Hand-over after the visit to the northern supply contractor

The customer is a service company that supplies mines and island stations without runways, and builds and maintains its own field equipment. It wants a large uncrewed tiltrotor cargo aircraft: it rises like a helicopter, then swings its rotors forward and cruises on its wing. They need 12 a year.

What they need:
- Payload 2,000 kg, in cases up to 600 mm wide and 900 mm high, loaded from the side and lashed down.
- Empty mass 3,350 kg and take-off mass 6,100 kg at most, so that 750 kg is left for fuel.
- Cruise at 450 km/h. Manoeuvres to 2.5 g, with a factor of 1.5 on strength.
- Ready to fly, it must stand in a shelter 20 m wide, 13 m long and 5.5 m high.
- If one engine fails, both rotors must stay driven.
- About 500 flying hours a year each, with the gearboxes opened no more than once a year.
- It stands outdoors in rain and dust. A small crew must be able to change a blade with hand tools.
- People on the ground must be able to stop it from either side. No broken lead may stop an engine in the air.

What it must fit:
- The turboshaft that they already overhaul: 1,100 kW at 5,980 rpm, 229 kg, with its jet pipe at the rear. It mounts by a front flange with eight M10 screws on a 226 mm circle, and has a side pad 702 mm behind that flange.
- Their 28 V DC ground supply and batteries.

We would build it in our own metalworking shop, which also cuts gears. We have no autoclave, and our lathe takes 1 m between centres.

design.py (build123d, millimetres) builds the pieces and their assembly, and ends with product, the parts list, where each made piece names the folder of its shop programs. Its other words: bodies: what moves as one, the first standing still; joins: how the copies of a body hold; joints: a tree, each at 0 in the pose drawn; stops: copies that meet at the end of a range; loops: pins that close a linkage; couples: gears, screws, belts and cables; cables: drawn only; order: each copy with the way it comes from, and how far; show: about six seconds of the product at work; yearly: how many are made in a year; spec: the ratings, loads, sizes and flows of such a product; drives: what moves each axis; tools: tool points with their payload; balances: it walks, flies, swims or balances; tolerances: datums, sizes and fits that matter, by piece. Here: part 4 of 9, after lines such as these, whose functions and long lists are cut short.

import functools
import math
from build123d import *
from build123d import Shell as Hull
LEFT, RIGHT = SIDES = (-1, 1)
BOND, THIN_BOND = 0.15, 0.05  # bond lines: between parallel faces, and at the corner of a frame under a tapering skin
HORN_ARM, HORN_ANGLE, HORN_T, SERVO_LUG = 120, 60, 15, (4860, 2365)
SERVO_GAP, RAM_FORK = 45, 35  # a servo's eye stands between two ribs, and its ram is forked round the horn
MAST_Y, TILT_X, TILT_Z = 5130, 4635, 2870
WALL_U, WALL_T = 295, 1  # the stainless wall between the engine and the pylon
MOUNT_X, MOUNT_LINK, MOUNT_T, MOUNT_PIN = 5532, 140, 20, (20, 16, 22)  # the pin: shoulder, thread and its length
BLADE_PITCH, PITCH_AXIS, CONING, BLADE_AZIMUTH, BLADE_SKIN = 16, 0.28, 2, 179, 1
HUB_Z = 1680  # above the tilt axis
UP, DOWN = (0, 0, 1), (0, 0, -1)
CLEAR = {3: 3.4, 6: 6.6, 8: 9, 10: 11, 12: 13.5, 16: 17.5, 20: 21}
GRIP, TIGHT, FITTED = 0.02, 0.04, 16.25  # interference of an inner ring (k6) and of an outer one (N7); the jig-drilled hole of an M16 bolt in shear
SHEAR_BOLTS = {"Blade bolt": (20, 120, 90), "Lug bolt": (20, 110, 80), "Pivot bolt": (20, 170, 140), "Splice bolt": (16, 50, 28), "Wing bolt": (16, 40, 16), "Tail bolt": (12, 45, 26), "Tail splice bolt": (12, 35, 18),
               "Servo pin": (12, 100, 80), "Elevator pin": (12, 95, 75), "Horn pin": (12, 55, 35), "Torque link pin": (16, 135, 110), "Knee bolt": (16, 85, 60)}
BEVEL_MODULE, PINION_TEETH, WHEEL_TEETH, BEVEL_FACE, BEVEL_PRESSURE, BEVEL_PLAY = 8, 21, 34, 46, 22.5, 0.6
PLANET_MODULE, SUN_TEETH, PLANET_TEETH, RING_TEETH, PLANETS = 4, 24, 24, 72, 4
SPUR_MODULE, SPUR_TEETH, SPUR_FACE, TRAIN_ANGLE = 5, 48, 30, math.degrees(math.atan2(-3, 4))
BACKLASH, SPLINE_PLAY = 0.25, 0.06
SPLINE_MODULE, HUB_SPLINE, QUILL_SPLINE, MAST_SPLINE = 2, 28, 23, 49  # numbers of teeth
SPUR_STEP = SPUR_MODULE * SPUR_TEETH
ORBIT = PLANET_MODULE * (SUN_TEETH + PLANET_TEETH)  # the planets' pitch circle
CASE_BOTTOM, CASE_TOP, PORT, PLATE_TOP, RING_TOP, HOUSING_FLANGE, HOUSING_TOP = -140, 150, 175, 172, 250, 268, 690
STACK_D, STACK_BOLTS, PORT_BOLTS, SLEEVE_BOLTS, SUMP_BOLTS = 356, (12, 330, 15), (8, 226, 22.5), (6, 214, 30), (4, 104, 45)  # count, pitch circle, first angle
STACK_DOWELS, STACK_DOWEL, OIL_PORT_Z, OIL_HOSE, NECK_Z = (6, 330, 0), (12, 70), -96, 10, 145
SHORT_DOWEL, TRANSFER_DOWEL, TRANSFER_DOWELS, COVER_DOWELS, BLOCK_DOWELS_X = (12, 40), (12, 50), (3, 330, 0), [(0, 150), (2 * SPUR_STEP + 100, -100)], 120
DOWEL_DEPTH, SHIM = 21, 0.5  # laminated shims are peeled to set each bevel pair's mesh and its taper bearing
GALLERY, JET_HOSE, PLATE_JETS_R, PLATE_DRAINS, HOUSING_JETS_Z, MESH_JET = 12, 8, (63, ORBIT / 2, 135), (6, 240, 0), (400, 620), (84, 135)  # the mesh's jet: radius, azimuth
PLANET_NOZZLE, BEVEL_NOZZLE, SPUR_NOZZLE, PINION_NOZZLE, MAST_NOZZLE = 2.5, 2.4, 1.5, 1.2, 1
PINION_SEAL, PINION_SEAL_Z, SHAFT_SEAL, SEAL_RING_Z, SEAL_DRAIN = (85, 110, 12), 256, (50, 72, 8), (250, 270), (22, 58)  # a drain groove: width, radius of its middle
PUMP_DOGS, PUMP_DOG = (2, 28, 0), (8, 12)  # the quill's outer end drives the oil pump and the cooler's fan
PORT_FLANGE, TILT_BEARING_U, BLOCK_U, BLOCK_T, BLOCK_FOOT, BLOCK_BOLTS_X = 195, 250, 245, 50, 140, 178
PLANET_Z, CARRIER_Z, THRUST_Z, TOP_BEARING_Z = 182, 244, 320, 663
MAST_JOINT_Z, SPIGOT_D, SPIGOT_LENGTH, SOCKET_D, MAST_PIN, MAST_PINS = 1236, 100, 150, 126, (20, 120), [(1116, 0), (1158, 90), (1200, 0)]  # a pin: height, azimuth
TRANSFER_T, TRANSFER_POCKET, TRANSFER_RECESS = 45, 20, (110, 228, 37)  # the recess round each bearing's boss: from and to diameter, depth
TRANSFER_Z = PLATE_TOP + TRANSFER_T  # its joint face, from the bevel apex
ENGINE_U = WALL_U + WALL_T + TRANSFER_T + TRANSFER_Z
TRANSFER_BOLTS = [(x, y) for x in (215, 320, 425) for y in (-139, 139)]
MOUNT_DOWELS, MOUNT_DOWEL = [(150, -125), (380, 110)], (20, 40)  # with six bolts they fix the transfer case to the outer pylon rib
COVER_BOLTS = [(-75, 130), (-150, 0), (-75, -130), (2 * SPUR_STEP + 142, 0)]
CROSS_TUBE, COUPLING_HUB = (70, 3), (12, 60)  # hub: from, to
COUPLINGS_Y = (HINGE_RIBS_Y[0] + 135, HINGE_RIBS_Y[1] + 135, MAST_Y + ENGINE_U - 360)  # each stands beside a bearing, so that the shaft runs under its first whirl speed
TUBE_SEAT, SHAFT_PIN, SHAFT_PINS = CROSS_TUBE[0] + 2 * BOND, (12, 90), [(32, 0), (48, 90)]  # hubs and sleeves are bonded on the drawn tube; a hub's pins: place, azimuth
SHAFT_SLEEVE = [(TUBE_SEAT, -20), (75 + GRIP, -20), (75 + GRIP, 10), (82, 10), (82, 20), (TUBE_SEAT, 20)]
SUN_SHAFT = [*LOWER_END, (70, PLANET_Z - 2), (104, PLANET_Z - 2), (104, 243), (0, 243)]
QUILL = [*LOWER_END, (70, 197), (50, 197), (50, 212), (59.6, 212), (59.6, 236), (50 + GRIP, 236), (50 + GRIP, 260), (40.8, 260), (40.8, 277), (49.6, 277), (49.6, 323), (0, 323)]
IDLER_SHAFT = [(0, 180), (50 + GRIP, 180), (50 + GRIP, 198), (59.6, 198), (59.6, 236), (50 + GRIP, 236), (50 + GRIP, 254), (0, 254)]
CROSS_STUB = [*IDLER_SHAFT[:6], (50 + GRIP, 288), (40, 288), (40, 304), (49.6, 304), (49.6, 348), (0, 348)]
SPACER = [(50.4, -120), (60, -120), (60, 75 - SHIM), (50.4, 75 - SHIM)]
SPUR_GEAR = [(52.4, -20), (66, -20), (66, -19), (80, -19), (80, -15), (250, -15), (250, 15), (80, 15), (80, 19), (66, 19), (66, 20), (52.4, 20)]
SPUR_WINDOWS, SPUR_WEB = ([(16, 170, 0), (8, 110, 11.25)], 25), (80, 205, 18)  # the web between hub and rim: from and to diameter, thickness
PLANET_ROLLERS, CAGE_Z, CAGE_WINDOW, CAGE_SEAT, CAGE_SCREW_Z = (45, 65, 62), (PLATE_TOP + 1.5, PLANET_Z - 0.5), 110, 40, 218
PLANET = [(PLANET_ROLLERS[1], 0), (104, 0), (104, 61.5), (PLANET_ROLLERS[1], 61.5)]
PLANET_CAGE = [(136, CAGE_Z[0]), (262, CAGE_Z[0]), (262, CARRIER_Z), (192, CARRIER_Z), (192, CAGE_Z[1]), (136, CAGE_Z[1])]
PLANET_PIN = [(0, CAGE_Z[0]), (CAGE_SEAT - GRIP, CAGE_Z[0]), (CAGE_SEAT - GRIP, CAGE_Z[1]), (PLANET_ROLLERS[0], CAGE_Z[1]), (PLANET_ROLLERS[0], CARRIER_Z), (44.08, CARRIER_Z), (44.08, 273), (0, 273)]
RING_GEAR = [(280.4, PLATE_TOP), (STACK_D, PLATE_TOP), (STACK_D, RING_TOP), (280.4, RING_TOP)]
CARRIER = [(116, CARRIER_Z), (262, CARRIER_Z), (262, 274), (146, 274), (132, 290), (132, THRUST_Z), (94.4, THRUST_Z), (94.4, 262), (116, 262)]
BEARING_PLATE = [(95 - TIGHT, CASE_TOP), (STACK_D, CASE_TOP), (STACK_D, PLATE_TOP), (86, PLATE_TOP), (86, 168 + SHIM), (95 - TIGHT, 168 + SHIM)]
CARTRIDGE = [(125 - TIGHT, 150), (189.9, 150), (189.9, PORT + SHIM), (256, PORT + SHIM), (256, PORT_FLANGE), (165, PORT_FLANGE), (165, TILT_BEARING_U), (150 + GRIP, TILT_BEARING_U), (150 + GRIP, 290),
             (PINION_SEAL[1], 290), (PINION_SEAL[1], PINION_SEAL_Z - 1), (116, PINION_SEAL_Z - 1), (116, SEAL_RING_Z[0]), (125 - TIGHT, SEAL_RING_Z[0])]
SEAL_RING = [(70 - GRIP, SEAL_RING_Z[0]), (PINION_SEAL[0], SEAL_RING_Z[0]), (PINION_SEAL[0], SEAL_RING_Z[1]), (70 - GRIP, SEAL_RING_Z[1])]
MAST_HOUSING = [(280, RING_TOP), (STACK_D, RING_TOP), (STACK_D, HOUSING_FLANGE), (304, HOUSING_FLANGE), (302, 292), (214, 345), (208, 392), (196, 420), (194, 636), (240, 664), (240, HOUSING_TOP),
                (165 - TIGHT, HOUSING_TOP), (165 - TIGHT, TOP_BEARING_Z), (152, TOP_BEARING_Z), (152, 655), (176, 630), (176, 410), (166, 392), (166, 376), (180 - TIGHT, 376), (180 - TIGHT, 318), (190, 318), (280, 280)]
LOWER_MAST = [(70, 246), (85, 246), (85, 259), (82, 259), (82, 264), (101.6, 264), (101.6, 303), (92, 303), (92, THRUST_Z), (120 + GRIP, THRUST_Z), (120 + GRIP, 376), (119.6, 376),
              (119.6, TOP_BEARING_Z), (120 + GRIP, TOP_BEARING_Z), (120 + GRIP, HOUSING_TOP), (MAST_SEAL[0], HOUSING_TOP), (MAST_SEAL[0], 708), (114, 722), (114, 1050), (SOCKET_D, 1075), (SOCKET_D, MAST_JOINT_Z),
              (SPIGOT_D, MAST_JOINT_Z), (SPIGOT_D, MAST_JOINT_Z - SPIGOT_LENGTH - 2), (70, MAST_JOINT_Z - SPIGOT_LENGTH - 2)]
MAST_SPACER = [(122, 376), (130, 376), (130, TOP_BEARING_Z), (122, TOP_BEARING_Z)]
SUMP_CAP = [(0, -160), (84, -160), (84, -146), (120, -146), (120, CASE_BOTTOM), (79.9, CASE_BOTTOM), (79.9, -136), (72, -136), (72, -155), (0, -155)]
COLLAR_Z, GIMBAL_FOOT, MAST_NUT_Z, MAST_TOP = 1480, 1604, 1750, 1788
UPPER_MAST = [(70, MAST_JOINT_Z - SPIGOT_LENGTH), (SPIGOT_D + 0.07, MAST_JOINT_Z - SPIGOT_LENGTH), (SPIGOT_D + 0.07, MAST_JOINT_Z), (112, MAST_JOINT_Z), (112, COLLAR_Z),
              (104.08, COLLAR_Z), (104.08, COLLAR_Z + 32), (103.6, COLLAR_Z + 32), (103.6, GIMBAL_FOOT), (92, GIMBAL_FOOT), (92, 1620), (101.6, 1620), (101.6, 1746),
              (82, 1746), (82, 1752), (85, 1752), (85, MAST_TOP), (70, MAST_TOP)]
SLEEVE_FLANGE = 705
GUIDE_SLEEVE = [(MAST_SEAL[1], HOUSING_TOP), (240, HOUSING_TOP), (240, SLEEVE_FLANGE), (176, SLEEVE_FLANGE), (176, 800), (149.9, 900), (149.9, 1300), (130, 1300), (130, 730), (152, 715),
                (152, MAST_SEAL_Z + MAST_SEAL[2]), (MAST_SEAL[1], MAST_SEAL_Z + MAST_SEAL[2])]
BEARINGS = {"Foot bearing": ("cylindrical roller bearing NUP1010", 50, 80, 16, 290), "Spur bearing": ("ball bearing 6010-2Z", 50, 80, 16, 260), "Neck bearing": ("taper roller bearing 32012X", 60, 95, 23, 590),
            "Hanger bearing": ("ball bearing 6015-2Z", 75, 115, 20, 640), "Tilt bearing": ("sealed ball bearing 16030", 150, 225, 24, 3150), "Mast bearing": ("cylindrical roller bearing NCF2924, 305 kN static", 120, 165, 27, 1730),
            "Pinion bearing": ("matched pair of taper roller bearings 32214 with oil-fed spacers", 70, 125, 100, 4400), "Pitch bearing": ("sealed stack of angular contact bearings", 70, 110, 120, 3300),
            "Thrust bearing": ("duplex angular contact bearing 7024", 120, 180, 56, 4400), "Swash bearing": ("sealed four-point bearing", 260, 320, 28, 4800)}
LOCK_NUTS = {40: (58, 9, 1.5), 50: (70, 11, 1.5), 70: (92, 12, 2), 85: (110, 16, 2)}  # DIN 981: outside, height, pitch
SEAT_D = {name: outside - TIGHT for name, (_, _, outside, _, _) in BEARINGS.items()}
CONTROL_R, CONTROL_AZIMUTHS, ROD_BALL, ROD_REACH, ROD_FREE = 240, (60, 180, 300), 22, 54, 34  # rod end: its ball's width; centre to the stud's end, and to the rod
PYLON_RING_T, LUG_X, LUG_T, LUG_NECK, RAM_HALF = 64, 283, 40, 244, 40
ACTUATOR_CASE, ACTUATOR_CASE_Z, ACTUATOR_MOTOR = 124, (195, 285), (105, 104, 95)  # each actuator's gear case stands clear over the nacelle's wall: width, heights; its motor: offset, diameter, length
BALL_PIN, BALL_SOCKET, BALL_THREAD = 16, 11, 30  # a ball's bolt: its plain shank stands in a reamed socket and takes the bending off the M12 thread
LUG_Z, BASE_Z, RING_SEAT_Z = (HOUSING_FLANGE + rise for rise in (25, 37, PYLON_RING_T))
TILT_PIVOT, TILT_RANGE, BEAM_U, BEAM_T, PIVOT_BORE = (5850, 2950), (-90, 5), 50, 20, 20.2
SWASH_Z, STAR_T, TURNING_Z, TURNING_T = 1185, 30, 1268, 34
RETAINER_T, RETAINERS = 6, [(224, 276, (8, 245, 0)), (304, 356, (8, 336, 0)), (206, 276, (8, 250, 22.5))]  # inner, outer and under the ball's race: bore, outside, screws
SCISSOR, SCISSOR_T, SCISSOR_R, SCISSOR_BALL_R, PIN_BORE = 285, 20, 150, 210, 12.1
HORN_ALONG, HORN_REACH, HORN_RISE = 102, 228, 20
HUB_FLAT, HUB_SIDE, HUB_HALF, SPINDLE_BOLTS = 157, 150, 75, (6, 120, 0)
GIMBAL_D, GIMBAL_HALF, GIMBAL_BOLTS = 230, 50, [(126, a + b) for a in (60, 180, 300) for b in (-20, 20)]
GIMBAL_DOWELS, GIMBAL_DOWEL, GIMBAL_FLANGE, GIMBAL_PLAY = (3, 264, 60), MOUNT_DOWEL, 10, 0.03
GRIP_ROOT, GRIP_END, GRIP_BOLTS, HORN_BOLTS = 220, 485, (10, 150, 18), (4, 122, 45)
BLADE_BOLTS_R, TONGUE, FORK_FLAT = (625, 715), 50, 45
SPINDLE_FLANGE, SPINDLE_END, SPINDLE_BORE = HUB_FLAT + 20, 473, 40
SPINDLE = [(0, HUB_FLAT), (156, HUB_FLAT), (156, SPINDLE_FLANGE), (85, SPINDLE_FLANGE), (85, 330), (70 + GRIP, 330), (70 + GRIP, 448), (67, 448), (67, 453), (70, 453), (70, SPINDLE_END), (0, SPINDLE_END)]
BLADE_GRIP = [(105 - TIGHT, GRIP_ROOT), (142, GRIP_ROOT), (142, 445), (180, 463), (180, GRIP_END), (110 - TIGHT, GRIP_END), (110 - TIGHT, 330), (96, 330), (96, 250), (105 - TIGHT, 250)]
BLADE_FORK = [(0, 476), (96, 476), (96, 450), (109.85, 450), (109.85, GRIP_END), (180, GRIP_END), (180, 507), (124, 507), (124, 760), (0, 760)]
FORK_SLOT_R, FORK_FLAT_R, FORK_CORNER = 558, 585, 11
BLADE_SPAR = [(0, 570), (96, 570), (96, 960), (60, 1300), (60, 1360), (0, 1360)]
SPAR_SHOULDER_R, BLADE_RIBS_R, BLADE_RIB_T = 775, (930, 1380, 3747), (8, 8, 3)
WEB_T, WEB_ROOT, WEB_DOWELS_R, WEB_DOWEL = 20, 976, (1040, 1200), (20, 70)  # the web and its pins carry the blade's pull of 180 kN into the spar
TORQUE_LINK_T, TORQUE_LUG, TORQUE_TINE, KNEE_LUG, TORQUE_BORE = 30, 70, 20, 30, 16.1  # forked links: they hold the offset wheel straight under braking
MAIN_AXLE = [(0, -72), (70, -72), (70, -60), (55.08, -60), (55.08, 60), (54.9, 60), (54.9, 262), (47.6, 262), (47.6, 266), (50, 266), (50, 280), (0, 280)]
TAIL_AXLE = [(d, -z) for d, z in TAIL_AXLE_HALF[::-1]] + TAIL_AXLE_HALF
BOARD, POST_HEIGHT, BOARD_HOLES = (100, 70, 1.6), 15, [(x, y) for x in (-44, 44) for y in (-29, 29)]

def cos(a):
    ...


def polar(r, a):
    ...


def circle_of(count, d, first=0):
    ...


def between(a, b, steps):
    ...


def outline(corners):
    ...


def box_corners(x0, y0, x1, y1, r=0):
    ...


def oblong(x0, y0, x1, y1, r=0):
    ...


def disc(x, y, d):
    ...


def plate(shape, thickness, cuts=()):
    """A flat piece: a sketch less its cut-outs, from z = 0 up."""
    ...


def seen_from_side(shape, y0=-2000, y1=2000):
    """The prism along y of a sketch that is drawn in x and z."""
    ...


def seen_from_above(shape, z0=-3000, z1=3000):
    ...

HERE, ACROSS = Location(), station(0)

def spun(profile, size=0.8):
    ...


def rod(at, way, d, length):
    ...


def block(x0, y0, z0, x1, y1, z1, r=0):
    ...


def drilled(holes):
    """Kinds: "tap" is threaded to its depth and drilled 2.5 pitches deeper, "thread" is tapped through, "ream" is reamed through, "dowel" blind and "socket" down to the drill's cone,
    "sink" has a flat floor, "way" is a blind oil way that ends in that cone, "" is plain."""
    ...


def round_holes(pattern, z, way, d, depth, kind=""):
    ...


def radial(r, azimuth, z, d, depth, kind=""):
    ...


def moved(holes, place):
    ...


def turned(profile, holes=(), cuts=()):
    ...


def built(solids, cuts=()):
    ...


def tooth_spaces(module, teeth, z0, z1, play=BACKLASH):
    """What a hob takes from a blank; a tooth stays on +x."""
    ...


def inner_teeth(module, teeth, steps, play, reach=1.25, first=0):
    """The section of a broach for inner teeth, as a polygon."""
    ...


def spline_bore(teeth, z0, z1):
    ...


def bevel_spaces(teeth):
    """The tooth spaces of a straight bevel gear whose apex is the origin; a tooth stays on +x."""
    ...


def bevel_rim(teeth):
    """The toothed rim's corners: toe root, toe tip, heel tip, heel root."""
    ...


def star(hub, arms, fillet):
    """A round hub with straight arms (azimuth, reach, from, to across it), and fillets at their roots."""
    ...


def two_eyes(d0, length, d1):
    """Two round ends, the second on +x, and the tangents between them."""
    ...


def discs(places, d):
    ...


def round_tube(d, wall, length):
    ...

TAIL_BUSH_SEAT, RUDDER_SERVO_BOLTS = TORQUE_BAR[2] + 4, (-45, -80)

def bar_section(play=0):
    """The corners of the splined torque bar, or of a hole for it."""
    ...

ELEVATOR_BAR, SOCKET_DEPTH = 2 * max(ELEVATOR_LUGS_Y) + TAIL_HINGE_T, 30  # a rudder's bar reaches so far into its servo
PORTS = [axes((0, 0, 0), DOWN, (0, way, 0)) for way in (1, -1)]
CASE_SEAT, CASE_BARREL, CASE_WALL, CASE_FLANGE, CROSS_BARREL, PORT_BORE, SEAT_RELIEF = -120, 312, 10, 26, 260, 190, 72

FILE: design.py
CASE_OUTSIDE = [(0, CASE_BOTTOM), (130, CASE_BOTTOM), (150, CASE_BOTTOM + 8), (CASE_BARREL - 40, CASE_BOTTOM + 12), (CASE_BARREL, CASE_BOTTOM + 32), (CASE_BARREL, CASE_TOP - CASE_FLANGE - 22),
                (STACK_D, CASE_TOP - CASE_FLANGE), (STACK_D, CASE_TOP), (0, CASE_TOP)]
CASE_INSIDE = [(0, CASE_SEAT + 4), (CASE_BARREL - 2 * CASE_WALL - 30, CASE_SEAT + 4), (CASE_BARREL - 2 * CASE_WALL, CASE_SEAT + 19), (CASE_BARREL - 2 * CASE_WALL, CASE_TOP + 40), (0, CASE_TOP + 40)]
CASE_HOLES = (round_holes(STACK_BOLTS, CASE_TOP, DOWN, 10, 22, "tap") + round_holes(SUMP_BOLTS, CASE_BOTTOM, UP, 6, 12, "tap")
              + [hole for at in PORTS for hole in moved(round_holes(PORT_BOLTS, PORT, DOWN, 10, 22, "tap"), at)])


OIL_PORTS = [((way * CASE_BARREL / 2, 0, OIL_PORT_Z), (-way, 0, 0), OIL_HOSE, CASE_WALL + 1, "") for way in (-1, 1)]
CASE_JIG_HOLES = round_holes(STACK_DOWELS, CASE_TOP, DOWN, STACK_DOWEL[0], 20, "dowel") + OIL_PORTS


def make_bevel_case():
    """One casting for the tilting and the fixed gearboxes."""
    with BuildPart() as piece:
        add([spun(CASE_OUTSIDE, 0), rod((0, -PORT, 0), (0, 1, 0), CROSS_BARREL, 2 * PORT)])
        Box(2 * STACK_D, 2 * PORT, 2 * STACK_D, mode=Mode.INTERSECT)
        add([spun(CASE_INSIDE, 0), rod((0, -PORT, 0), (0, 1, 0), PORT_BORE, 2 * PORT)], mode=Mode.SUBTRACT)
        add([rod((0, 0, CASE_BOTTOM), UP, SEAT_D["Foot bearing"], CASE_SEAT - CASE_BOTTOM), rod((0, 0, CASE_BOTTOM), UP, SEAT_RELIEF, 40), *drilled(CASE_HOLES + CASE_JIG_HOLES)], mode=Mode.SUBTRACT)
    return piece.part


SUMP_CAP_HOLES = round_holes(SUMP_BOLTS, CASE_BOTTOM, DOWN, CLEAR[6], 6)
# Oil: a gallery in each pylon's bearing plate sprays the sun, the planets' hollow pins and the ring; in the fixed boxes it is dry, and the transfer case covers its nozzles.
# A way in each cartridge feeds its bearings and the bevel mesh, or breathes on the idle trunnion; two grooves under the bearings lead back from the seal, so that one lies low at any tilt.
GALLERY_Z = (CASE_TOP + PLATE_TOP) / 2
PLATE_OIL_WAYS = [radial(STACK_D / 2, 90, GALLERY_Z, GALLERY, 119, "way"), *(((0, r, PLATE_TOP), DOWN, PLANET_NOZZLE, 7, "") for r in PLATE_JETS_R), *round_holes(PLATE_DRAINS, PLATE_TOP, DOWN, 25, PLATE_TOP - CASE_TOP)]
CARTRIDGE_OIL_WAYS = [radial(128, MESH_JET[1], PORT_FLANGE - 10, JET_HOSE, 58, "way"), radial(70, MESH_JET[1], PORT_FLANGE - 10, PINION_NOZZLE, 8),
                      ((*polar(*MESH_JET), CARTRIDGE[0][1]), UP, 5, 12, "way"), ((*polar(*MESH_JET), CARTRIDGE[0][1] + 12), UP, BEVEL_NOZZLE, 20, "")]
DRAIN_GROOVES, DRAIN_END = [polar(SEAL_DRAIN[1], a) for a in (-45, 45)], PINION_SEAL_Z - 1.5
HOUSING_OIL_WAYS = [radial(104, 90, z, JET_HOSE, 12, "way") for z in HOUSING_JETS_Z]
HOUSING_NOZZLES = [radial(92, 90, z, MAST_NOZZLE, 7) for z in HOUSING_JETS_Z]
PLANET_PIN_HOLES = [((0, 0, PLANET_PIN[0][1]), UP, 20, 45, "way"), radial(23, 0, PLANET_Z + 30, 4, 15)]
QUILL_HOLES = round_holes(PUMP_DOGS, QUILL[0][1], UP, *PUMP_DOG, "way")
LOWER_MAST_HOLES, UPPER_MAST_HOLES = ([radial(d / 2, a, z, MAST_PIN[0], d, "ream") for z, a in MAST_PINS] for d in (SOCKET_D, SPIGOT_D + 1))
PLATE_HOLES = PLATE_OIL_WAYS + round_holes(STACK_BOLTS, PLATE_TOP, DOWN, CLEAR[10], PLATE_TOP - CASE_TOP) + round_holes(STACK_DOWELS, PLATE_TOP, DOWN, STACK_DOWEL[0], PLATE_TOP - CASE_TOP, "ream")
CARTRIDGE_HOLES = round_holes(PORT_BOLTS, PORT, UP, CLEAR[10], PORT_FLANGE - PORT)
RING_HOLES = round_holes(STACK_BOLTS, RING_TOP, DOWN, CLEAR[10], RING_TOP - PLATE_TOP) + round_holes(STACK_DOWELS, RING_TOP, DOWN, STACK_DOWEL[0], RING_TOP - PLATE_TOP, "ream")
CARRIER_HOLES = round_holes((PLANETS, ORBIT), CARRIER_Z, UP, 44, 30, "ream")
CAGE_SCREWS = [polar(114, 360 * (k + 0.5) / PLANETS + a) for k in range(PLANETS) for a in (-9, 9)]
CARRIER_THREADS = [((x, y, CARRIER_Z), UP, 12, 30, "thread") for x, y in CAGE_SCREWS]
CAGE_SEATS = round_holes((PLANETS, ORBIT), CAGE_Z[1], DOWN, CAGE_SEAT, CAGE_Z[1] - CAGE_Z[0], "ream")
CAGE_HOLES = [((x, y, CAGE_Z[0]), UP, d, z - CAGE_Z[0], kind) for d, z, kind in ((CLEAR[12], CARRIER_Z, ""), (20, CAGE_SCREW_Z, "sink")) for x, y in CAGE_SCREWS]
HOUSING_HOLES = (round_holes(STACK_BOLTS, RING_TOP, UP, CLEAR[10], HOUSING_FLANGE - RING_TOP) + round_holes(STACK_DOWELS, RING_TOP, UP, SHORT_DOWEL[0], HOUSING_FLANGE - RING_TOP, "ream")
                 + round_holes(SLEEVE_BOLTS, HOUSING_TOP, DOWN, 10, 22, "tap") + HOUSING_OIL_WAYS + HOUSING_NOZZLES)
SLEEVE_HOLES = round_holes(SLEEVE_BOLTS, HOUSING_TOP, UP, CLEAR[10], SLEEVE_FLANGE - HOUSING_TOP)
SPUR_HOLES = [hole for row in SPUR_WINDOWS[0] for hole in round_holes(row, SPUR_FACE / 2, DOWN, SPUR_WINDOWS[1], SPUR_FACE)]
WHEEL_RIM, PINION_RIM = bevel_rim(WHEEL_TEETH), bevel_rim(PINION_TEETH)
BEVEL_WHEEL = [(52.4, 75), (150, 75), *WHEEL_RIM, (230, 106), (110, 112), (78, 124), (78, NECK_Z), (52.4, NECK_Z)]
WHEEL_HOLES = round_holes((10, 126, 0), BEVEL_WHEEL[0][1], UP, 25, 45)  # they lighten the web, and let the oil through
BEVEL_PINION = [(52, PINION_RIM[0][1]), *PINION_RIM, (110, 146), (90, 146), (90, 150), (70 + GRIP, 150), (70 + GRIP, 268), (67, 268), (67, 273), (70, 273), (70, 288), (42.4, 288), (42.4, 238), (52, 238)]
# Teeth that a hob cuts: module, number, from, to, backlash
HUB_TEETH, MAST_TEETH, QUILL_TEETH = ((SPLINE_MODULE, n) for n in (HUB_SPLINE, MAST_SPLINE, QUILL_SPLINE))
HOBBED = {"sun_shaft": [(*HUB_TEETH, 80, 129, SPLINE_PLAY), (PLANET_MODULE, SUN_TEETH, PLANET_Z - 2, 243, BACKLASH)],
          "quill": [(*HUB_TEETH, 80, 129, SPLINE_PLAY), (*HUB_TEETH, 212, 236, SPLINE_PLAY), (*QUILL_TEETH, 277, 323, SPLINE_PLAY)],
          "idler_shaft": [(*HUB_TEETH, 198, 236, SPLINE_PLAY)], "cross_stub": [(*HUB_TEETH, 198, 236, SPLINE_PLAY), (*QUILL_TEETH, 304, 348, SPLINE_PLAY)],
          "spur_gear": [(SPUR_MODULE, SPUR_TEETH, -SPUR_FACE / 2, SPUR_FACE / 2, BACKLASH)], "planet": [(PLANET_MODULE, PLANET_TEETH, 0, PLANET[-1][1], BACKLASH)],
          "lower_mast": [(*MAST_TEETH, 264, 303, SPLINE_PLAY)], "upper_mast": [(*MAST_TEETH, 1620, 1746, SPLINE_PLAY)]}


def hobbed(name):
    return [tooth_spaces(*row) for row in HOBBED[name]]


def make_sump_cap():
    return turned(SUMP_CAP, SUMP_CAP_HOLES)


def make_bearing_plate():
    return turned(BEARING_PLATE, PLATE_HOLES)


def make_cartridge():
    """The pinion's bearing housing; on the pylon it is also the trunnion."""
    return turned(CARTRIDGE, CARTRIDGE_HOLES + CARTRIDGE_OIL_WAYS, [[rod((x, y, DRAIN_END), DOWN, SEAL_DRAIN[0], DRAIN_END) for x, y in DRAIN_GROOVES]])


def make_seal_ring():
    """The ground track of the pinion's seal, between its bearings and its nut."""
    return turned(SEAL_RING)


def make_bevel_wheel():
    return turned(BEVEL_WHEEL, WHEEL_HOLES, [spline_bore(HUB_SPLINE, 70, CASE_TOP + 5), bevel_spaces(WHEEL_TEETH)])


def make_bevel_pinion():
    return turned(BEVEL_PINION, cuts=[spline_bore(QUILL_SPLINE, 230, 290), bevel_spaces(PINION_TEETH)])


def make_wheel_spacer():
    return turned(SPACER)


def make_sun_shaft():
    return turned(SUN_SHAFT, cuts=hobbed("sun_shaft"))


def make_planet():
    return turned(PLANET, cuts=hobbed("planet"))


def make_planet_pin():
    return turned(PLANET_PIN, PLANET_PIN_HOLES)


RING_SPACES = inner_teeth(PLANET_MODULE, RING_TEETH, 3, BACKLASH, first=180 / RING_TEETH)


def make_ring_gear():
    return turned(RING_GEAR, RING_HOLES, [seen_from_above(outline(RING_SPACES), PLATE_TOP - 1, RING_TOP + 1)])


def make_planet_carrier():
    return turned(CARRIER, CARRIER_HOLES + CARRIER_THREADS, [spline_bore(MAST_SPLINE, CARRIER_Z, THRUST_Z + 1)])


def make_planet_cage():
    """The carrier's second cheek, with four posts between the planets."""
    return turned(PLANET_CAGE, CAGE_SEATS + CAGE_HOLES, [[rod((x, y, CAGE_Z[1]), UP, CAGE_WINDOW, CARRIER_Z) for x, y in circle_of(PLANETS, ORBIT)]])


def make_mast_housing():
    return turned(MAST_HOUSING, HOUSING_HOLES)


def make_lower_mast():
    return turned(LOWER_MAST, LOWER_MAST_HOLES, cuts=hobbed("lower_mast"))


def make_upper_mast():
    return turned(UPPER_MAST, UPPER_MAST_HOLES, cuts=hobbed("upper_mast"))


def make_mast_spacer():
    return turned(MAST_SPACER)


def make_guide_sleeve():
    return turned(GUIDE_SLEEVE, SLEEVE_HOLES)


def make_quill():
    return turned(QUILL, QUILL_HOLES, hobbed("quill"))


def make_idler_shaft():
    return turned(IDLER_SHAFT, cuts=hobbed("idler_shaft"))


def make_cross_stub():
    return turned(CROSS_STUB, cuts=hobbed("cross_stub"))


def make_spur_gear():
    hub, rim, web = SPUR_WEB
    recesses = [spun(sleeve(hub, rim, *sorted((way * web / 2, way * SPUR_FACE))), 0) for way in SIDES]
    return turned(SPUR_GEAR, SPUR_HOLES, [spline_bore(HUB_SPLINE, -21, 21), *hobbed("spur_gear"), recesses])


GEAR_CENTRES = [k * SPUR_STEP for k in range(3)]
STACK_SEAT_Z, COVER_SEAT, SPUR_JET_Y = TRANSFER_Z - TRANSFER_RECESS[2], 9, 64


def through_bolts(way):
    return [((x, y, TRANSFER_Z), way, CLEAR[12], TRANSFER_T, "") for x, y in TRANSFER_BOLTS]


def transfer_holes(side):
    """The case's holes, from the joint face."""
    stack = (*STACK_BOLTS[:2], STACK_BOLTS[2] - side * TRAIN_ANGLE)
    return (through_bolts(DOWN) + round_holes(stack, TRANSFER_Z, DOWN, CLEAR[10], TRANSFER_T) + round_holes(stack, TRANSFER_Z, DOWN, 17.5, TRANSFER_Z - STACK_SEAT_Z, "sink")
            + [((x, y, TRANSFER_Z), DOWN, 8, 16, "tap") for x, y in COVER_BOLTS])


def cover_dowels(z, depth, kind):
    return [((x, y, z), DOWN, SHORT_DOWEL[0], depth, kind) for x, y in COVER_DOWELS]


def transfer_oil_ways(side):
    """A way to each mesh, then the drain under the lowest gear."""
    z = TRANSFER_Z - TRANSFER_POCKET / 2
    return [((x, side * y, z), (0, -side, 0), GALLERY, y - SPUR_JET_Y, "way") for x, y in ((SPUR_STEP / 2, 173), (1.5 * SPUR_STEP, 162))] + [((2 * SPUR_STEP, -side * 156, z), (0, side, 0), GALLERY, 28, "")]


def transfer_nozzles(side):
    return [((x, side * SPUR_JET_Y, z), way, SPUR_NOZZLE, 14, "") for (x, _, z), way, *_ in transfer_oil_ways(side)[:2]]


def transfer_jig_holes(side):
    return cover_dowels(TRANSFER_Z, DOWEL_DEPTH, "dowel") + round_holes((*TRANSFER_DOWELS[:2], -90 - side * TRAIN_ANGLE), PLATE_TOP, UP, TRANSFER_DOWEL[0], 10, "dowel") + transfer_oil_ways(side) + transfer_nozzles(side)


COVER_HOLES = through_bolts(UP) + [((x, y, TRANSFER_Z + TRANSFER_T), DOWN, d, depth, kind) for x, y in COVER_BOLTS for d, depth, kind in ((CLEAR[8], TRANSFER_T, ""), (14.5, COVER_SEAT, "sink"))]
COVER_JIG_HOLES = cover_dowels(TRANSFER_Z + TRANSFER_T, TRANSFER_T, "ream") + [((x, s * y, TRANSFER_Z + TRANSFER_T), DOWN, MOUNT_DOWEL[0], DOWEL_DEPTH, "dowel") for x, y in MOUNT_DOWELS for s in SIDES]  # two serve on each side


def transfer_half(way, open_at, holes):
    """Half the case of the spur train from the quill to the cross shaft; way leads from the joint face into it."""
    joint = Plane.XY.offset(TRANSFER_Z)
    with BuildPart() as piece:
        with BuildSketch(joint):
            add(two_eyes(STACK_D, 2 * SPUR_STEP, 310))
        extrude(amount=way * TRANSFER_T)
        with BuildSketch(joint):
            with Locations([(x, 0) for x in GEAR_CENTRES]):
                Circle(SPUR_GEAR[5][0] / 2 + 5)
            Rectangle(2 * SPUR_STEP, 110, align=(Align.MIN, Align.CENTER))
        extrude(amount=way * TRANSFER_POCKET, mode=Mode.SUBTRACT)
        with BuildSketch(joint):
            with Locations([(x, 0) for x in GEAR_CENTRES]):
                Circle(TRANSFER_RECESS[1] / 2)
                Circle(TRANSFER_RECESS[0] / 2, mode=Mode.SUBTRACT)
        extrude(amount=way * TRANSFER_RECESS[2], mode=Mode.SUBTRACT)
        for k, x in enumerate(GEAR_CENTRES):
            add([rod((x, 0, TRANSFER_Z), (0, 0, way), SEAT_D["Spur bearing"], TRANSFER_POCKET + 16), rod((x, 0, TRANSFER_Z), (0, 0, way), SEAT_RELIEF, TRANSFER_T if k in open_at else TRANSFER_POCKET + 19)], mode=Mode.SUBTRACT)
        add(drilled(holes), mode=Mode.SUBTRACT)
    return piece.part


def make_transfer_case_left():
    return transfer_half(-1, [0], transfer_holes(LEFT) + transfer_jig_holes(LEFT))


def make_transfer_case_right():
    return transfer_half(-1, [0], transfer_holes(RIGHT) + transfer_jig_holes(RIGHT))


def make_transfer_cover():
    return transfer_half(1, [0, 2], COVER_HOLES + COVER_JIG_HOLES)


TUBE_LENGTHS = [b - a - 2 * COUPLING_HUB[0] for a, b in zip((-COUPLINGS_Y[0], *COUPLINGS_Y), COUPLINGS_Y)]


def shaft_holes(length):
    return [radial(CROSS_TUBE[0] / 2, a, end + way * (z - COUPLING_HUB[0]), SHAFT_PIN[0], CROSS_TUBE[0], "ream") for end, way in ((0, 1), (length, -1)) for z, a in SHAFT_PINS]


def pinned_tube(length):
    return built([round_tube(*CROSS_TUBE, length)], drilled(shaft_holes(length)))


def make_shaft_sleeve():
    return turned(SHAFT_SLEEVE)


def make_centre_shaft():
    return pinned_tube(TUBE_LENGTHS[0])


def make_middle_shaft():
    return pinned_tube(TUBE_LENGTHS[1])


def make_outer_shaft():
    return pinned_tube(TUBE_LENGTHS[2])


BLOCK_EAR, BLOCK_SEAT = -70, TILT_BEARING_U - BLOCK_U + BEARINGS["Tilt bearing"][3]
BLOCK_HOLES = [((s * BLOCK_BOLTS_X, -BLOCK_FOOT, BLOCK_T / 2), (0, 1, 0), CLEAR[20], BLOCK_FOOT + BLOCK_EAR, "") for s in SIDES]
BLOCK_HOLES += [((s * BLOCK_DOWELS_X, -BLOCK_FOOT, BLOCK_T / 2), (0, 1, 0), SHORT_DOWEL[0], DOWEL_DEPTH, "dowel") for s in SIDES]


def make_pillow_block():
    side = [(205, -BLOCK_FOOT, 3), (205, BLOCK_EAR, 6), (BLOCK_FOOT, BLOCK_EAR, 12), (BLOCK_FOOT, BLOCK_FOOT, BLOCK_FOOT)]
    shape = outline(side + [(-x, y, r) for x, y, r in side[::-1]])
    return built([plate(shape, BLOCK_T, [disc(0, 0, 205)])], [rod((0, 0, 0), UP, SEAT_D["Tilt bearing"], BLOCK_SEAT), *drilled(BLOCK_HOLES)])


# Rotor controls
ARM_REACH = CONTROL_R - ROD_BALL / 2
CONTROL_ARMS = [(a, ARM_REACH, -16, 16) for a in CONTROL_AZIMUTHS]
SCISSOR_ARM = (0, SCISSOR_BALL_R + 18, -ROD_BALL / 2 - 40, -ROD_BALL / 2)
SCISSOR_LUG = (0, SCISSOR_R + 18, -1.5 * SCISSOR_T - 26, -1.5 * SCISSOR_T)


def ball_seat(at, way):
    return [(at, way, 12, BALL_THREAD, "tap"), (at, way, BALL_PIN, BALL_SOCKET, "socket")]


def arm_holes(z):
    return [hole for a in CONTROL_AZIMUTHS for hole in ball_seat((*polar(ARM_REACH, a), z), (*polar(-1, a), 0))]


PYLON_RING_HOLES = arm_holes(BASE_Z) + [((LUG_X, LUG_T / 2, LUG_Z), (0, -1, 0), PIVOT_BORE, LUG_T, "ream")] + round_holes(STACK_BOLTS, RING_SEAT_Z, DOWN, CLEAR[10], PYLON_RING_T)
STAR_HOLES = arm_holes(0) + ball_seat((SCISSOR_BALL_R, SCISSOR_ARM[3], 0), (0, -1, 0))
LUG_HOLES = [((SCISSOR_R, SCISSOR_LUG[3], STAR_T / 2), (0, -1, 0), 10, 18, "tap")]
COLLAR_BORE, COLLAR_R = 104, 72
COLLAR_HOLES = LUG_HOLES + [((-COLLAR_R, 0, STAR_T / 2), (1, 0, 0), 12, COLLAR_R - COLLAR_BORE / 2 + 1, "thread")]
ANCHOR_HOLES = LUG_HOLES + round_holes(SLEEVE_BOLTS, STAR_T, DOWN, CLEAR[10], STAR_T)
SWASH_BEARING_Z = TURNING_Z - TURNING_T / 2 - SWASH_Z
SPIGOT_TOP = SWASH_BEARING_Z + BEARINGS["Swash bearing"][3]
FIXED_STAR = [(220 - 2 * TIGHT, -25), (280, -25), (280, SWASH_BEARING_Z), (260 + GRIP, SWASH_BEARING_Z), (260 + GRIP, SPIGOT_TOP), (230, SPIGOT_TOP), (230, 35), (206, 35), (206, 25), (220 - 2 * TIGHT, 25)]
FIXED_STAR_HOLES, TURNING_STAR_HOLES = (STAR_HOLES + round_holes(screws, z, way, 6, 15, "tap") for (*_, screws), z, way in zip(RETAINERS, (SPIGOT_TOP, -TURNING_T / 2), (DOWN, UP)))
FIXED_STAR_HOLES += round_holes(RETAINERS[2][2], FIXED_STAR[0][1], UP, 6, 15, "tap")


def make_pylon_ring():
    """It carries the three swashplate actuators and the lug of the tilt actuator."""
    hub = STACK_D / 2 + 4
    side = [polar(hub - 10, 48), polar(hub, 45), (LUG_NECK, LUG_T / 2, 12), (LUG_X + 32, LUG_T / 2, 2)]
    shape = star(hub, CONTROL_ARMS, 12).fuse(outline([(x, -y, *r) for x, y, *r in side] + side[::-1])).clean()
    return built([seen_from_above(shape, HOUSING_FLANGE, HOUSING_FLANGE + PYLON_RING_T)], [rod((0, 0, HOUSING_FLANGE), UP, 304.4, PYLON_RING_T), *drilled(PYLON_RING_HOLES)])


def make_scissor_anchor():
    return built([plate(star(122, [SCISSOR_LUG], 9), STAR_T, [disc(0, 0, 176.4)])], drilled(ANCHOR_HOLES))


def make_drive_collar():
    return built([plate(star(COLLAR_R, [SCISSOR_LUG], 12), STAR_T, [disc(0, 0, COLLAR_BORE)])], drilled(COLLAR_HOLES))


def make_fixed_swashplate():
    arms = seen_from_above(star(146, [SCISSOR_ARM, *CONTROL_ARMS], 12) - disc(0, 0, 260), FIXED_STAR[0][1], STAR_T / 2)
    return built([spun(FIXED_STAR), arms], drilled(FIXED_STAR_HOLES))


def make_turning_swashplate():
    ring = seen_from_above(star(176, [SCISSOR_ARM, *CONTROL_ARMS], 12) - disc(0, 0, 302), -TURNING_T / 2, TURNING_T / 2)
    return built([ring], [rod((0, 0, -TURNING_T / 2), UP, SEAT_D["Swash bearing"], BEARINGS["Swash bearing"][3]), *drilled(TURNING_STAR_HOLES)])


def retainer(bore, outside, screws):
    """It clamps a ring of the swashplates' bearing against the pull of the pitch links."""
    return plate(disc(0, 0, outside), RETAINER_T, [disc(0, 0, bore), *discs(circle_of(*screws), CLEAR[6])])


def make_inner_retainer():
    return retainer(*RETAINERS[0])


def make_outer_retainer():
    return retainer(*RETAINERS[1])


def make_race_retainer():
    """It clamps the race of the centring ball against its shoulder, however warm the swashplate."""
    return retainer(*RETAINERS[2])


PIVOT_HOLE = ((0, 0, SCISSOR_T), DOWN, PIN_BORE, SCISSOR_T, "ream")
SCISSOR_LINK_HOLES = [PIVOT_HOLE, ((SCISSOR, 0, SCISSOR_T), DOWN, 10, SCISSOR_T, "thread")]
SCISSOR_ARM_HOLES = [PIVOT_HOLE, ((SCISSOR - ROD_FREE, 0, SCISSOR_T / 2), (-1, 0, 0), 12, 23, "tap")]


def make_scissor_link():
    return built([plate(two_eyes(36, SCISSOR, 30), SCISSOR_T)], drilled(SCISSOR_LINK_HOLES))


def make_scissor_arm():
    return built([plate(outline([(-18, -18.5, 17), (SCISSOR - ROD_FREE, -12, 1), (SCISSOR - ROD_FREE, 12, 1), (-18, 18.5, 17)]), SCISSOR_T)], drilled(SCISSOR_ARM_HOLES))


# Rotor head
CONED = [Rot(0, 0, 120 * k) * Rot(0, -CONING, 0) for k in range(3)]  # x along each blade
HORN_BALL = (CONED[0] * Pos(HORN_ALONG, *polar(HORN_REACH, HORN_RISE))).position  # from the centre of the left hub
LINK_AZIMUTH = math.degrees(math.atan2(HORN_BALL.Y, HORN_BALL.X))
LINK_LENGTH = (HORN_BALL - Vector(*polar(CONTROL_R, LINK_AZIMUTH), TURNING_Z - HUB_Z)).length - 2 * ROD_FREE
PITCH_LINK = [(0, 0), (22, 0), (22, 40), (28, 60), (28, LINK_LENGTH - 60), (22, LINK_LENGTH - 40), (22, LINK_LENGTH), (0, LINK_LENGTH)]
PITCH_LINK_HOLES = [((0, 0, z), way, 12, 23, "tap") for z, way in ((0, UP), (LINK_LENGTH, DOWN))]
HUB_HOLES = ([((*polar(*at), HUB_HALF), DOWN, 10, 22, "tap") for at in GIMBAL_BOLTS] + round_holes(GIMBAL_DOWELS, HUB_HALF, DOWN, GIMBAL_DOWEL[0], GIMBAL_DOWEL[1] - GIMBAL_FLANGE + 1, "dowel")
             + [hole for at in CONED for hole in moved(round_holes(SPINDLE_BOLTS, HUB_FLAT, DOWN, 16, 26, "tap"), at * ACROSS)])
HUB_BLANK = [(205, -HUB_HALF), (378, -HUB_HALF), (378, HUB_HALF), (GIMBAL_D, HUB_HALF), (GIMBAL_D, -GIMBAL_HALF), (205, -GIMBAL_HALF)]
HORN_SEAT, HORN_PLATE = GRIP_ROOT - 14, GRIP_ROOT - 25
SPINDLE_HOLES = round_holes(SPINDLE_BOLTS, HUB_FLAT, UP, CLEAR[16], SPINDLE_FLANGE - HUB_FLAT)
GRIP_HOLES = round_holes(HORN_BOLTS, GRIP_ROOT, UP, 10, 18, "tap") + round_holes(GRIP_BOLTS, GRIP_END, DOWN, 12, 20, "tap")
HORN_HOLES = round_holes(HORN_BOLTS, HORN_PLATE, UP, CLEAR[10], GRIP_ROOT - HORN_PLATE) + round_holes(HORN_BOLTS, HORN_PLATE, UP, 17.5, HORN_SEAT - HORN_PLATE, "sink")
HORN_BALL_SEAT = ball_seat((HORN_REACH, 0, HORN_ALONG + ROD_BALL / 2), UP)
FORK_PINS, SPAR_HOLES = ([((0, half, r), (0, -1, 0), PIVOT_BORE, 2 * half, "ream") for r in BLADE_BOLTS_R] for half in (FORK_FLAT, TONGUE / 2))
FORK_HOLES = round_holes(GRIP_BOLTS, GRIP_END, UP, CLEAR[12], 22) + FORK_PINS
SPAR_PINS = [((BLADE_SPAR[1][0] / 2, 0, r), (-1, 0, 0), WEB_DOWEL[0], BLADE_SPAR[1][0], "ream") for r in WEB_DOWELS_R]
SPAR_SLOT = box_corners(-WEB_T / 2 - BOND, WEB_ROOT - 10, WEB_T / 2 + BOND, BLADE_SPAR[-1][1] + 25, 9)
FORK_CUTS = [box_corners(y0, z0, y1, 800, FORK_CORNER) for y0, y1, z0 in ((-TONGUE / 2 - 0.05, TONGUE / 2 + 0.05, FORK_SLOT_R), (FORK_FLAT, 90, FORK_FLAT_R), (-90, -FORK_FLAT, FORK_FLAT_R))]  # the slot and two flats


def make_pitch_link():
    return turned(PITCH_LINK, PITCH_LINK_HOLES)


def make_hub():
    with BuildPart() as piece:
        add(spun(HUB_BLANK))
        with BuildSketch(Plane.XY.offset(-HUB_HALF)):
            RegularPolygon(HUB_SIDE, 3, major_radius=False)
        extrude(amount=2 * HUB_HALF, mode=Mode.INTERSECT)
        add([at * block(HUB_FLAT, -120, -120, HUB_FLAT + 50, 120, 120) for at in CONED], mode=Mode.SUBTRACT)
        add(drilled(HUB_HOLES), mode=Mode.SUBTRACT)
    return piece.part


def make_spindle():
    return turned(SPINDLE, SPINDLE_HOLES, [rod((0, 0, HUB_FLAT), UP, SPINDLE_BORE, SPINDLE_END - HUB_FLAT)])


def make_blade_grip():
    return turned(BLADE_GRIP, GRIP_HOLES)


def make_pitch_horn():
    arm = seen_from_above(two_eyes(156, HORN_REACH, 44) - disc(0, 0, 90), HORN_PLATE, GRIP_ROOT)
    return built([arm, rod((HORN_REACH, 0, HORN_PLATE), DOWN, 38, HORN_PLATE - HORN_ALONG - ROD_BALL / 2)], drilled(HORN_HOLES + HORN_BALL_SEAT))


def make_blade_fork():
    return turned(BLADE_FORK, FORK_HOLES, [[ACROSS * seen_from_above(outline(corners), -70, 70) for corners in FORK_CUTS]])

def make_blade_spar():
    return turned(BLADE_SPAR, SPAR_HOLES + SPAR_PINS, [*(block(-70, s * TONGUE / 2, 0, 70, s * 70, SPAR_SHOULDER_R) for s in SIDES), seen_from_side(outline(SPAR_SLOT))])


def make_main_axle():
    return turned(MAIN_AXLE)


def make_tail_axle():
    return turned(TAIL_AXLE)


FORK_HALF = TORQUE_LUG / 2 + TORQUE_TINE
TORQUE_LINK_HOLES = [((x, y, 0), (0, -1, 0), TORQUE_BORE, depth, "ream") for x, y, depth in ((0, FORK_HALF, 2 * FORK_HALF), (SCISSOR, KNEE_LUG, KNEE_LUG))]


def make_torque_link():
    tine = [(28, TORQUE_LUG / 2 + 0.1, 9), (-18, TORQUE_LUG / 2 + 0.1, 2), (-18, FORK_HALF, 2), (45, FORK_HALF, 30)]
    knee = [(SCISSOR - 45, KNEE_LUG, 30), (SCISSOR + 18, KNEE_LUG, 2), (SCISSOR + 18, 0.1, 2), (SCISSOR - 45, 0.1, 30)]
    shape = outline(tine + knee + [(x, -y, r) for x, y, r in tine[::-1]]) - outline([(50, -34, 9), (195, 12, 9), (50, 35, 9)])
    return built([seen_from_above(shape, -TORQUE_LINK_T / 2, TORQUE_LINK_T / 2)], drilled(TORQUE_LINK_HOLES))


def make_stop_board():
    """It trips its lane's contactors and fuel valve when one relay finds a stop button's loop open and the other finds weight on the wheels."""
    return plate(oblong(-BOARD[0] / 2, -BOARD[1] / 2, BOARD[0] / 2, BOARD[1] / 2), BOARD[2], discs(BOARD_HOLES, 3.2))


# Bought parts
def hexagon(across_flats, z0, z1):
    return seen_from_above(outline(circle_of(6, across_flats / cos(30))), z0, z1)


def sleeve(bore, outside, z0, z1):
    return [(bore, z0), (outside, z0), (outside, z1), (bore, z1)]


def ball(d):
    return Solid.make_sphere(d / 2)


@functools.cache
def make_screw(d, length):
    """ISO 4762."""
    head, key = {3: (5.5, 2.5), 6: (10, 5), 8: (13, 6), 10: (16, 8), 12: (18, 10), 16: (24, 14), 20: (30, 17)}[d]
    return built([spun([(0, -length), (d, -length), (d, 0), (head, 0), (head, d), (0, d)], 0.06 * d)], [hexagon(key, 0.45 * d, d)])


def make_shear_bolt(name):
    return make_screw(*SHEAR_BOLTS[name][:2])


@functools.cache
def make_nut(d):
    """ISO 7040."""
    flats = {10: 16, 12: 18, 16: 24, 20: 30}[d]
    height = {10: 11.4, 12: 14.4, 16: 19.6, 20: 24}[d]
    return built([hexagon(flats, 0, 0.75 * height), rod((0, 0, 0), UP, 0.92 * flats, height)], [rod((0, 0, 0), UP, d, height)])


def make_dowel(d, length):
    """ISO 2338."""
    return spun([(0, 0), (d, 0), (d, length), (0, length)], d / 10)


def make_set_screw():
    """ISO 4026, M12 x 20."""
    return built([spun([(0, -20), (12, -20), (12, 0), (0, 0)], 0.6)], [hexagon(6, -7.8, 0)])


def make_core_plug():
    """DIN 443."""
    d = BEVEL_PINION[0][0] + 0.08
    return turned([(0, 0), (d, 0), (d, 12), (d - 3, 12), (d - 3, 1.5), (0, 1.5)])


def make_shim(bore, outside, holes=()):
    return plate(disc(0, 0, outside), SHIM, [disc(0, 0, bore), *discs(holes, CLEAR[10])])


def make_shaft_seal(bore, outside, width):
    """DIN 3760; its lip is drawn into the shaft."""
    return turned([(bore - 0.4, 1), (bore + 6, 0), (bore + 8, width - 3), (outside - 6, width - 3), (outside - 6, 0), (outside + 0.2, 0), (outside + 0.2, width), (bore + 3, width)])


def make_lock_nut(d, sizes=None):
    outside, height, _ = sizes or LOCK_NUTS[d]
    face = (d + outside) / 2 + 1
    return turned([(d, 0), (face, 0), (outside, 2.5), (outside, height), (d, height)], cuts=[Rot(0, 0, a) * block(outside / 2 - 3, -3.5, 0, outside, 3.5, height) for a in range(0, 360, 90)])


def make_shoulder_screw(length, shoulder=12, d=10, reach=16):
    """ISO 7379."""
    top, (head, height, key, neck) = length + 0.2, {12: (18, 8, 6, 7.9), 20: (30, 14, 10, 13)}[shoulder]
    profile = [(0, -reach), (d, -reach), (d, -3), (neck, -3), (neck, 0), (shoulder, 0), (shoulder, top), (head, top), (head, top + height), (0, top + height)]
    return built([spun(profile, 0.4)], [hexagon(key, top + 3, top + height)])


def make_inner_ring(name):
    _, bore, outside, width, _ = BEARINGS[name]
    return turned(sleeve(bore, bore + 0.56 * (outside - bore), 0, width))


def make_outer_ring(name):
    _, bore, outside, width, _ = BEARINGS[name]
    return turned(sleeve(bore + 0.56 * (outside - bore) + 0.2, outside, 0, width))


def make_needle_bearing(bore, outside, width):
    return turned(sleeve(bore + 0.06, outside, 0, width))


def make_roller_set(bore, outside, width):
    return turned(sleeve(bore + 0.04, outside - 0.04, 0, width))


def make_flanged_bush(bore, outside, length, flange):
    return turned([(bore + 0.08, -flange), (bore + 12, -flange), (bore + 12, 0), (outside + 0.06, 0), (outside + 0.06, length), (bore + 0.08, length)])


def make_rod_end():
    """M12, male, with the stud along -z."""
    return built([rod((0, -6, 0), (0, 1, 0), 38, 12), rod((0, 0, -16), DOWN, 12, ROD_REACH - 16)], [ball(28.1)])


def make_rod_end_ball():
    along = lambda d: rod((0, -ROD_BALL / 2, 0), (0, 1, 0), d, ROD_BALL)
    return built([ball(28) & along(30), along(20)], [rod((0, -20, 0), (0, 1, 0), BALL_PIN + 0.06, 40)])


BALL_SHANK, BALL_BOLT = ROD_BALL + BALL_SOCKET - 1.5, ROD_BALL + BALL_THREAD - 3


def make_ball_bolt():
    return built([spun([(0, -BALL_BOLT), (12, -BALL_BOLT), (12, -BALL_SHANK), (BALL_PIN - 0.04, -BALL_SHANK), (BALL_PIN - 0.04, 0), (22, 0), (22, 11), (0, 11)], 0.6)], [hexagon(10, 4, 11)])


def make_swash_ball():
    return built([ball(190) & rod((0, 0, -50), UP, 200, 100)], [rod((0, 0, -50), UP, 150, 100)])


def make_swash_ball_race():
    return turned(sleeve(150, 220, -25, 25), cuts=[ball(190.2)])


def make_gimbal_core():
    foot, top = GIMBAL_FOOT - HUB_Z, MAST_NUT_Z - HUB_Z
    return built([ball(180) & rod((0, 0, -69), UP, 200, 138), rod((0, 0, foot), UP, 116, top - foot)], [spline_bore(MAST_SPLINE, foot - 1, top + 1)])


def make_gimbal_shell():
    profile = [(140, -GIMBAL_HALF), (GIMBAL_D - 0.04, -GIMBAL_HALF), (GIMBAL_D - 0.04, HUB_HALF), (2 * HUB_SIDE, HUB_HALF), (2 * HUB_SIDE, HUB_HALF + GIMBAL_FLANGE), (190, HUB_HALF + GIMBAL_FLANGE), (170, GIMBAL_HALF), (140, GIMBAL_HALF)]
    holes = [((*polar(*at), HUB_HALF), UP, CLEAR[10], GIMBAL_FLANGE, "") for at in GIMBAL_BOLTS] + round_holes(GIMBAL_DOWELS, HUB_HALF, UP, GIMBAL_DOWEL[0] + GIMBAL_PLAY, GIMBAL_FLANGE)
    return turned(profile, holes, [ball(180.2)])


CAP_Z = MAST_NUT_Z + LOCK_NUTS[85][1]


def make_mast_cap():
    """It measures the blade loads and radios them to the ground, and is screwed down on the mast nut."""
    return turned([(0, MAST_TOP + 2), (85, MAST_TOP + 2), (85, CAP_Z), (100, CAP_Z), (100, 1810), (130, 1820), (130, 1890), (84, 1915), (60, 1950), (0, 1950)])


def make_swash_actuator():
    """A gear case round the screw's tube carries the motor beside it, and the brake and sensor on it."""
    half, (low, high), (offset, d, length) = ACTUATOR_CASE / 2, ACTUATOR_CASE_Z, ACTUATOR_MOTOR
    tube = [rod((0, 0, ROD_FREE), UP, 40, 40), rod((0, 0, 70), UP, 56, low - 70), rod((0, 0, high), UP, 40, 560 - high)]
    body = [block(-half, -half, low, offset + half, half, high, half - 6), *tube, block(-44, -46, high, 44, 46, high + length - 20, 16), rod((offset, 0, high), UP, d, length), rod((offset, 0, high + length), UP, 70, 14)]
    return built(body, [rod((0, 0, ROD_FREE), UP, 12, 24), rod((0, 0, 90), UP, 28.2, 480)])


def make_swash_ram():
    return built([rod((0, 0, -ROD_FREE), DOWN, 28, 528)], [rod((0, 0, -ROD_FREE), DOWN, 12, 24)])


def make_tilt_actuator():
    """Two braked motors drive its ball screw through a differential."""
    body = [rod((0, 0.2 - BEAM_U, 0), (0, 1, 0), 70, 2 * BEAM_U - 0.4), rod((0, 0, 10), UP, 60, 40), rod((0, 0, 40), UP, 96, 810), block(0, -44, 70, 70, 44, 150), block(60, -92, 70, 152, 92, 150, 44)]
    return built(body + [rod((106, s * 46, 150), UP, 88, 230) for s in SIDES], [rod((0, -60, 0), (0, 1, 0), PIVOT_BORE, 120), rod((0, 0, 48), UP, 60.2, 810)])


def make_tilt_ram():
    fork = [rod((0, -40, 0), (0, 1, 0), 64, 80), block(-32, -40, -65, 32, 40, 0), rod((0, 0, -65), DOWN, 60, 805)]
    return built(fork, [block(-40, -20.2, -45, 40, 20.2, 40), rod((0, -50, 0), (0, 1, 0), PIVOT_BORE, 100)])


def make_servo():
    body = [rod((0, 0.1 - SERVO_GAP / 2, 0), (0, 1, 0), 30, SERVO_GAP - 0.2), block(-13, -18, 0, 13, 18, 30), block(-28, -21, 26, 28, 21, 200, 14), rod((0, 0, 200), UP, 40, 75)]
    return built(body, [rod((0, -40, 0), (0, 1, 0), PIN_BORE, 80), rod((0, 0, 50), UP, 18.2, 240)])


def make_servo_ram():
    fork = [rod((0, -RAM_FORK / 2, 0), (0, 1, 0), 26, RAM_FORK), block(-13, -RAM_FORK / 2, -56, 13, RAM_FORK / 2, 0), rod((0, 0, -56), DOWN, 18, 214)]
    return built(fork, [block(-20, -HORN_T / 2 - 0.1, -46, 20, HORN_T / 2 + 0.1, 20), rod((0, -20, 0), (0, 1, 0), PIN_BORE, 40)])


def make_rudder_servo():
    return built([block(-98, -28, -100, 28, 28, 0, 16)], [rod((0, 0, 0), DOWN, 48.2, 40), *(rod((x, 0, 0), DOWN, 6, 14) for x in RUDDER_SERVO_BOLTS)])


def make_rudder_servo_shaft():
    return built([rod((0, 0, -0.3), DOWN, 48, 39)], [seen_from_above(outline(bar_section(0.03)), -SOCKET_DEPTH, 0)])


ENGINE = [(165.06, PORT_FLANGE), (256, PORT_FLANGE), (256, 205), (186, 205), (186, 385), (330, 430), (330, 545), (440, 560), (440, 640), (300, 660), (300, 790), (400, 810), (420, 890), (448, 890), (448, 905), (420, 905),
          (420, 1120), (448, 1120), (448, 1135), (420, 1135), (380, 1190), (380, 1320), (408, 1320), (408, 1332), (380, 1332), (340, 1380), (340, 1750), (334, 1750), (334, 1420), (180, 1420), (0, 1600), (0, 530),
          (50.2, 530), (50.2, 400), (170, 400), (170, 210), (165.06, 210)]  # its flange is piloted on the cartridge
MOUNT_PAD = ENGINE_U - WALL_U - WALL_T - MOUNT_T - 0.2
PAD_HOLES = [((0, s * MOUNT_PAD, MOUNT_X - TILT_X), (0, -s, 0), MOUNT_PIN[1], MOUNT_PIN[2] + 3, "") for s in SIDES]


def make_engine():
    """Reduction gear, accessory case with starter-generator and fuel control, inlet, compressor, combustor, turbines and jet pipe."""
    fittings = [rod((285, 0, 360), UP, 150, 205), block(150, -85, 562, 365, 85, 638, 60), block(-335, -95, 600, -190, 95, 790, 25), spun(sleeve(410, 472, 996, 1024), 8)]
    struts = [rod((*polar(180, a), 640), UP, 26, 180) for a in range(15, 360, 30)]
    pads = [rod((0, s * MOUNT_PAD, MOUNT_X - TILT_X), (0, -s, 0), 56, 45) for s in SIDES]
    return built([spun(ENGINE, 0), *fittings, *struts, *pads], drilled(round_holes(PORT_BOLTS, PORT_FLANGE, UP, CLEAR[10], 15) + PAD_HOLES))


def make_engine_shaft():
    return built([rod((0, 0, 321), UP, 50, 208)])


def make_sprag_clutch():
    return turned([(0, 240), (49.6, 240), (49.6, 294), (110, 294), (140, 309), (140, 380), (49.95, 380), (49.95, 320), (0, 320)], cuts=[tooth_spaces(*QUILL_TEETH, 239, 292, SPLINE_PLAY)])


TANK_D, TANK_END = 200, 480  # the oil tank holds 9 litres
PUMP_D, PUMP_END, FAN_Z, CORE, CORE_Z = 84, -240, (-290, -250), (150, 400), (-355, -300)  # the cooler's core is a ring of 0.11 m2


def make_oil_pump():
    """The tank and the filter, with the standby pump in its spigot."""
    body = spun([(0, PORT - 10), (PORT_BORE - 0.1, PORT - 10), (PORT_BORE - 0.1, PORT), (256, PORT), (256, PORT_FLANGE), (TANK_D, PORT_FLANGE), (TANK_D, TANK_END - 20), (TANK_D - 50, TANK_END), (0, TANK_END)], 0)
    return built([body], drilled(CARTRIDGE_HOLES))


def make_oil_cooler():
    """The main pump takes the place of the sump cap. Its fan draws from round the gearbox and blows outboard through the core."""
    (bore, outside), (z0, z1) = CORE, CORE_Z
    pump = spun([(20.2, PUMP_END), (PUMP_D, PUMP_END), *SUMP_CAP[2:-2], (72, -166), (20.2, -166)], 0)
    tubes = [spun(sleeve(d, d + 12, z0, z1), 0) for d in between(bore, outside - 12, 10)[:-1]]
    spokes = [Rot(0, 0, a) * block(r, -6, low, outside / 2 - 3, 6, high) for a in range(0, 360, 90) for r, low, high in ((PUMP_D / 2 - 3, PUMP_END, PUMP_END + 20), (bore / 2 + 3, z0, z1))]
    return built([pump, spun(sleeve(outside - 12, outside, z0, PUMP_END + 20), 0), *spokes, *tubes], drilled(SUMP_CAP_HOLES))
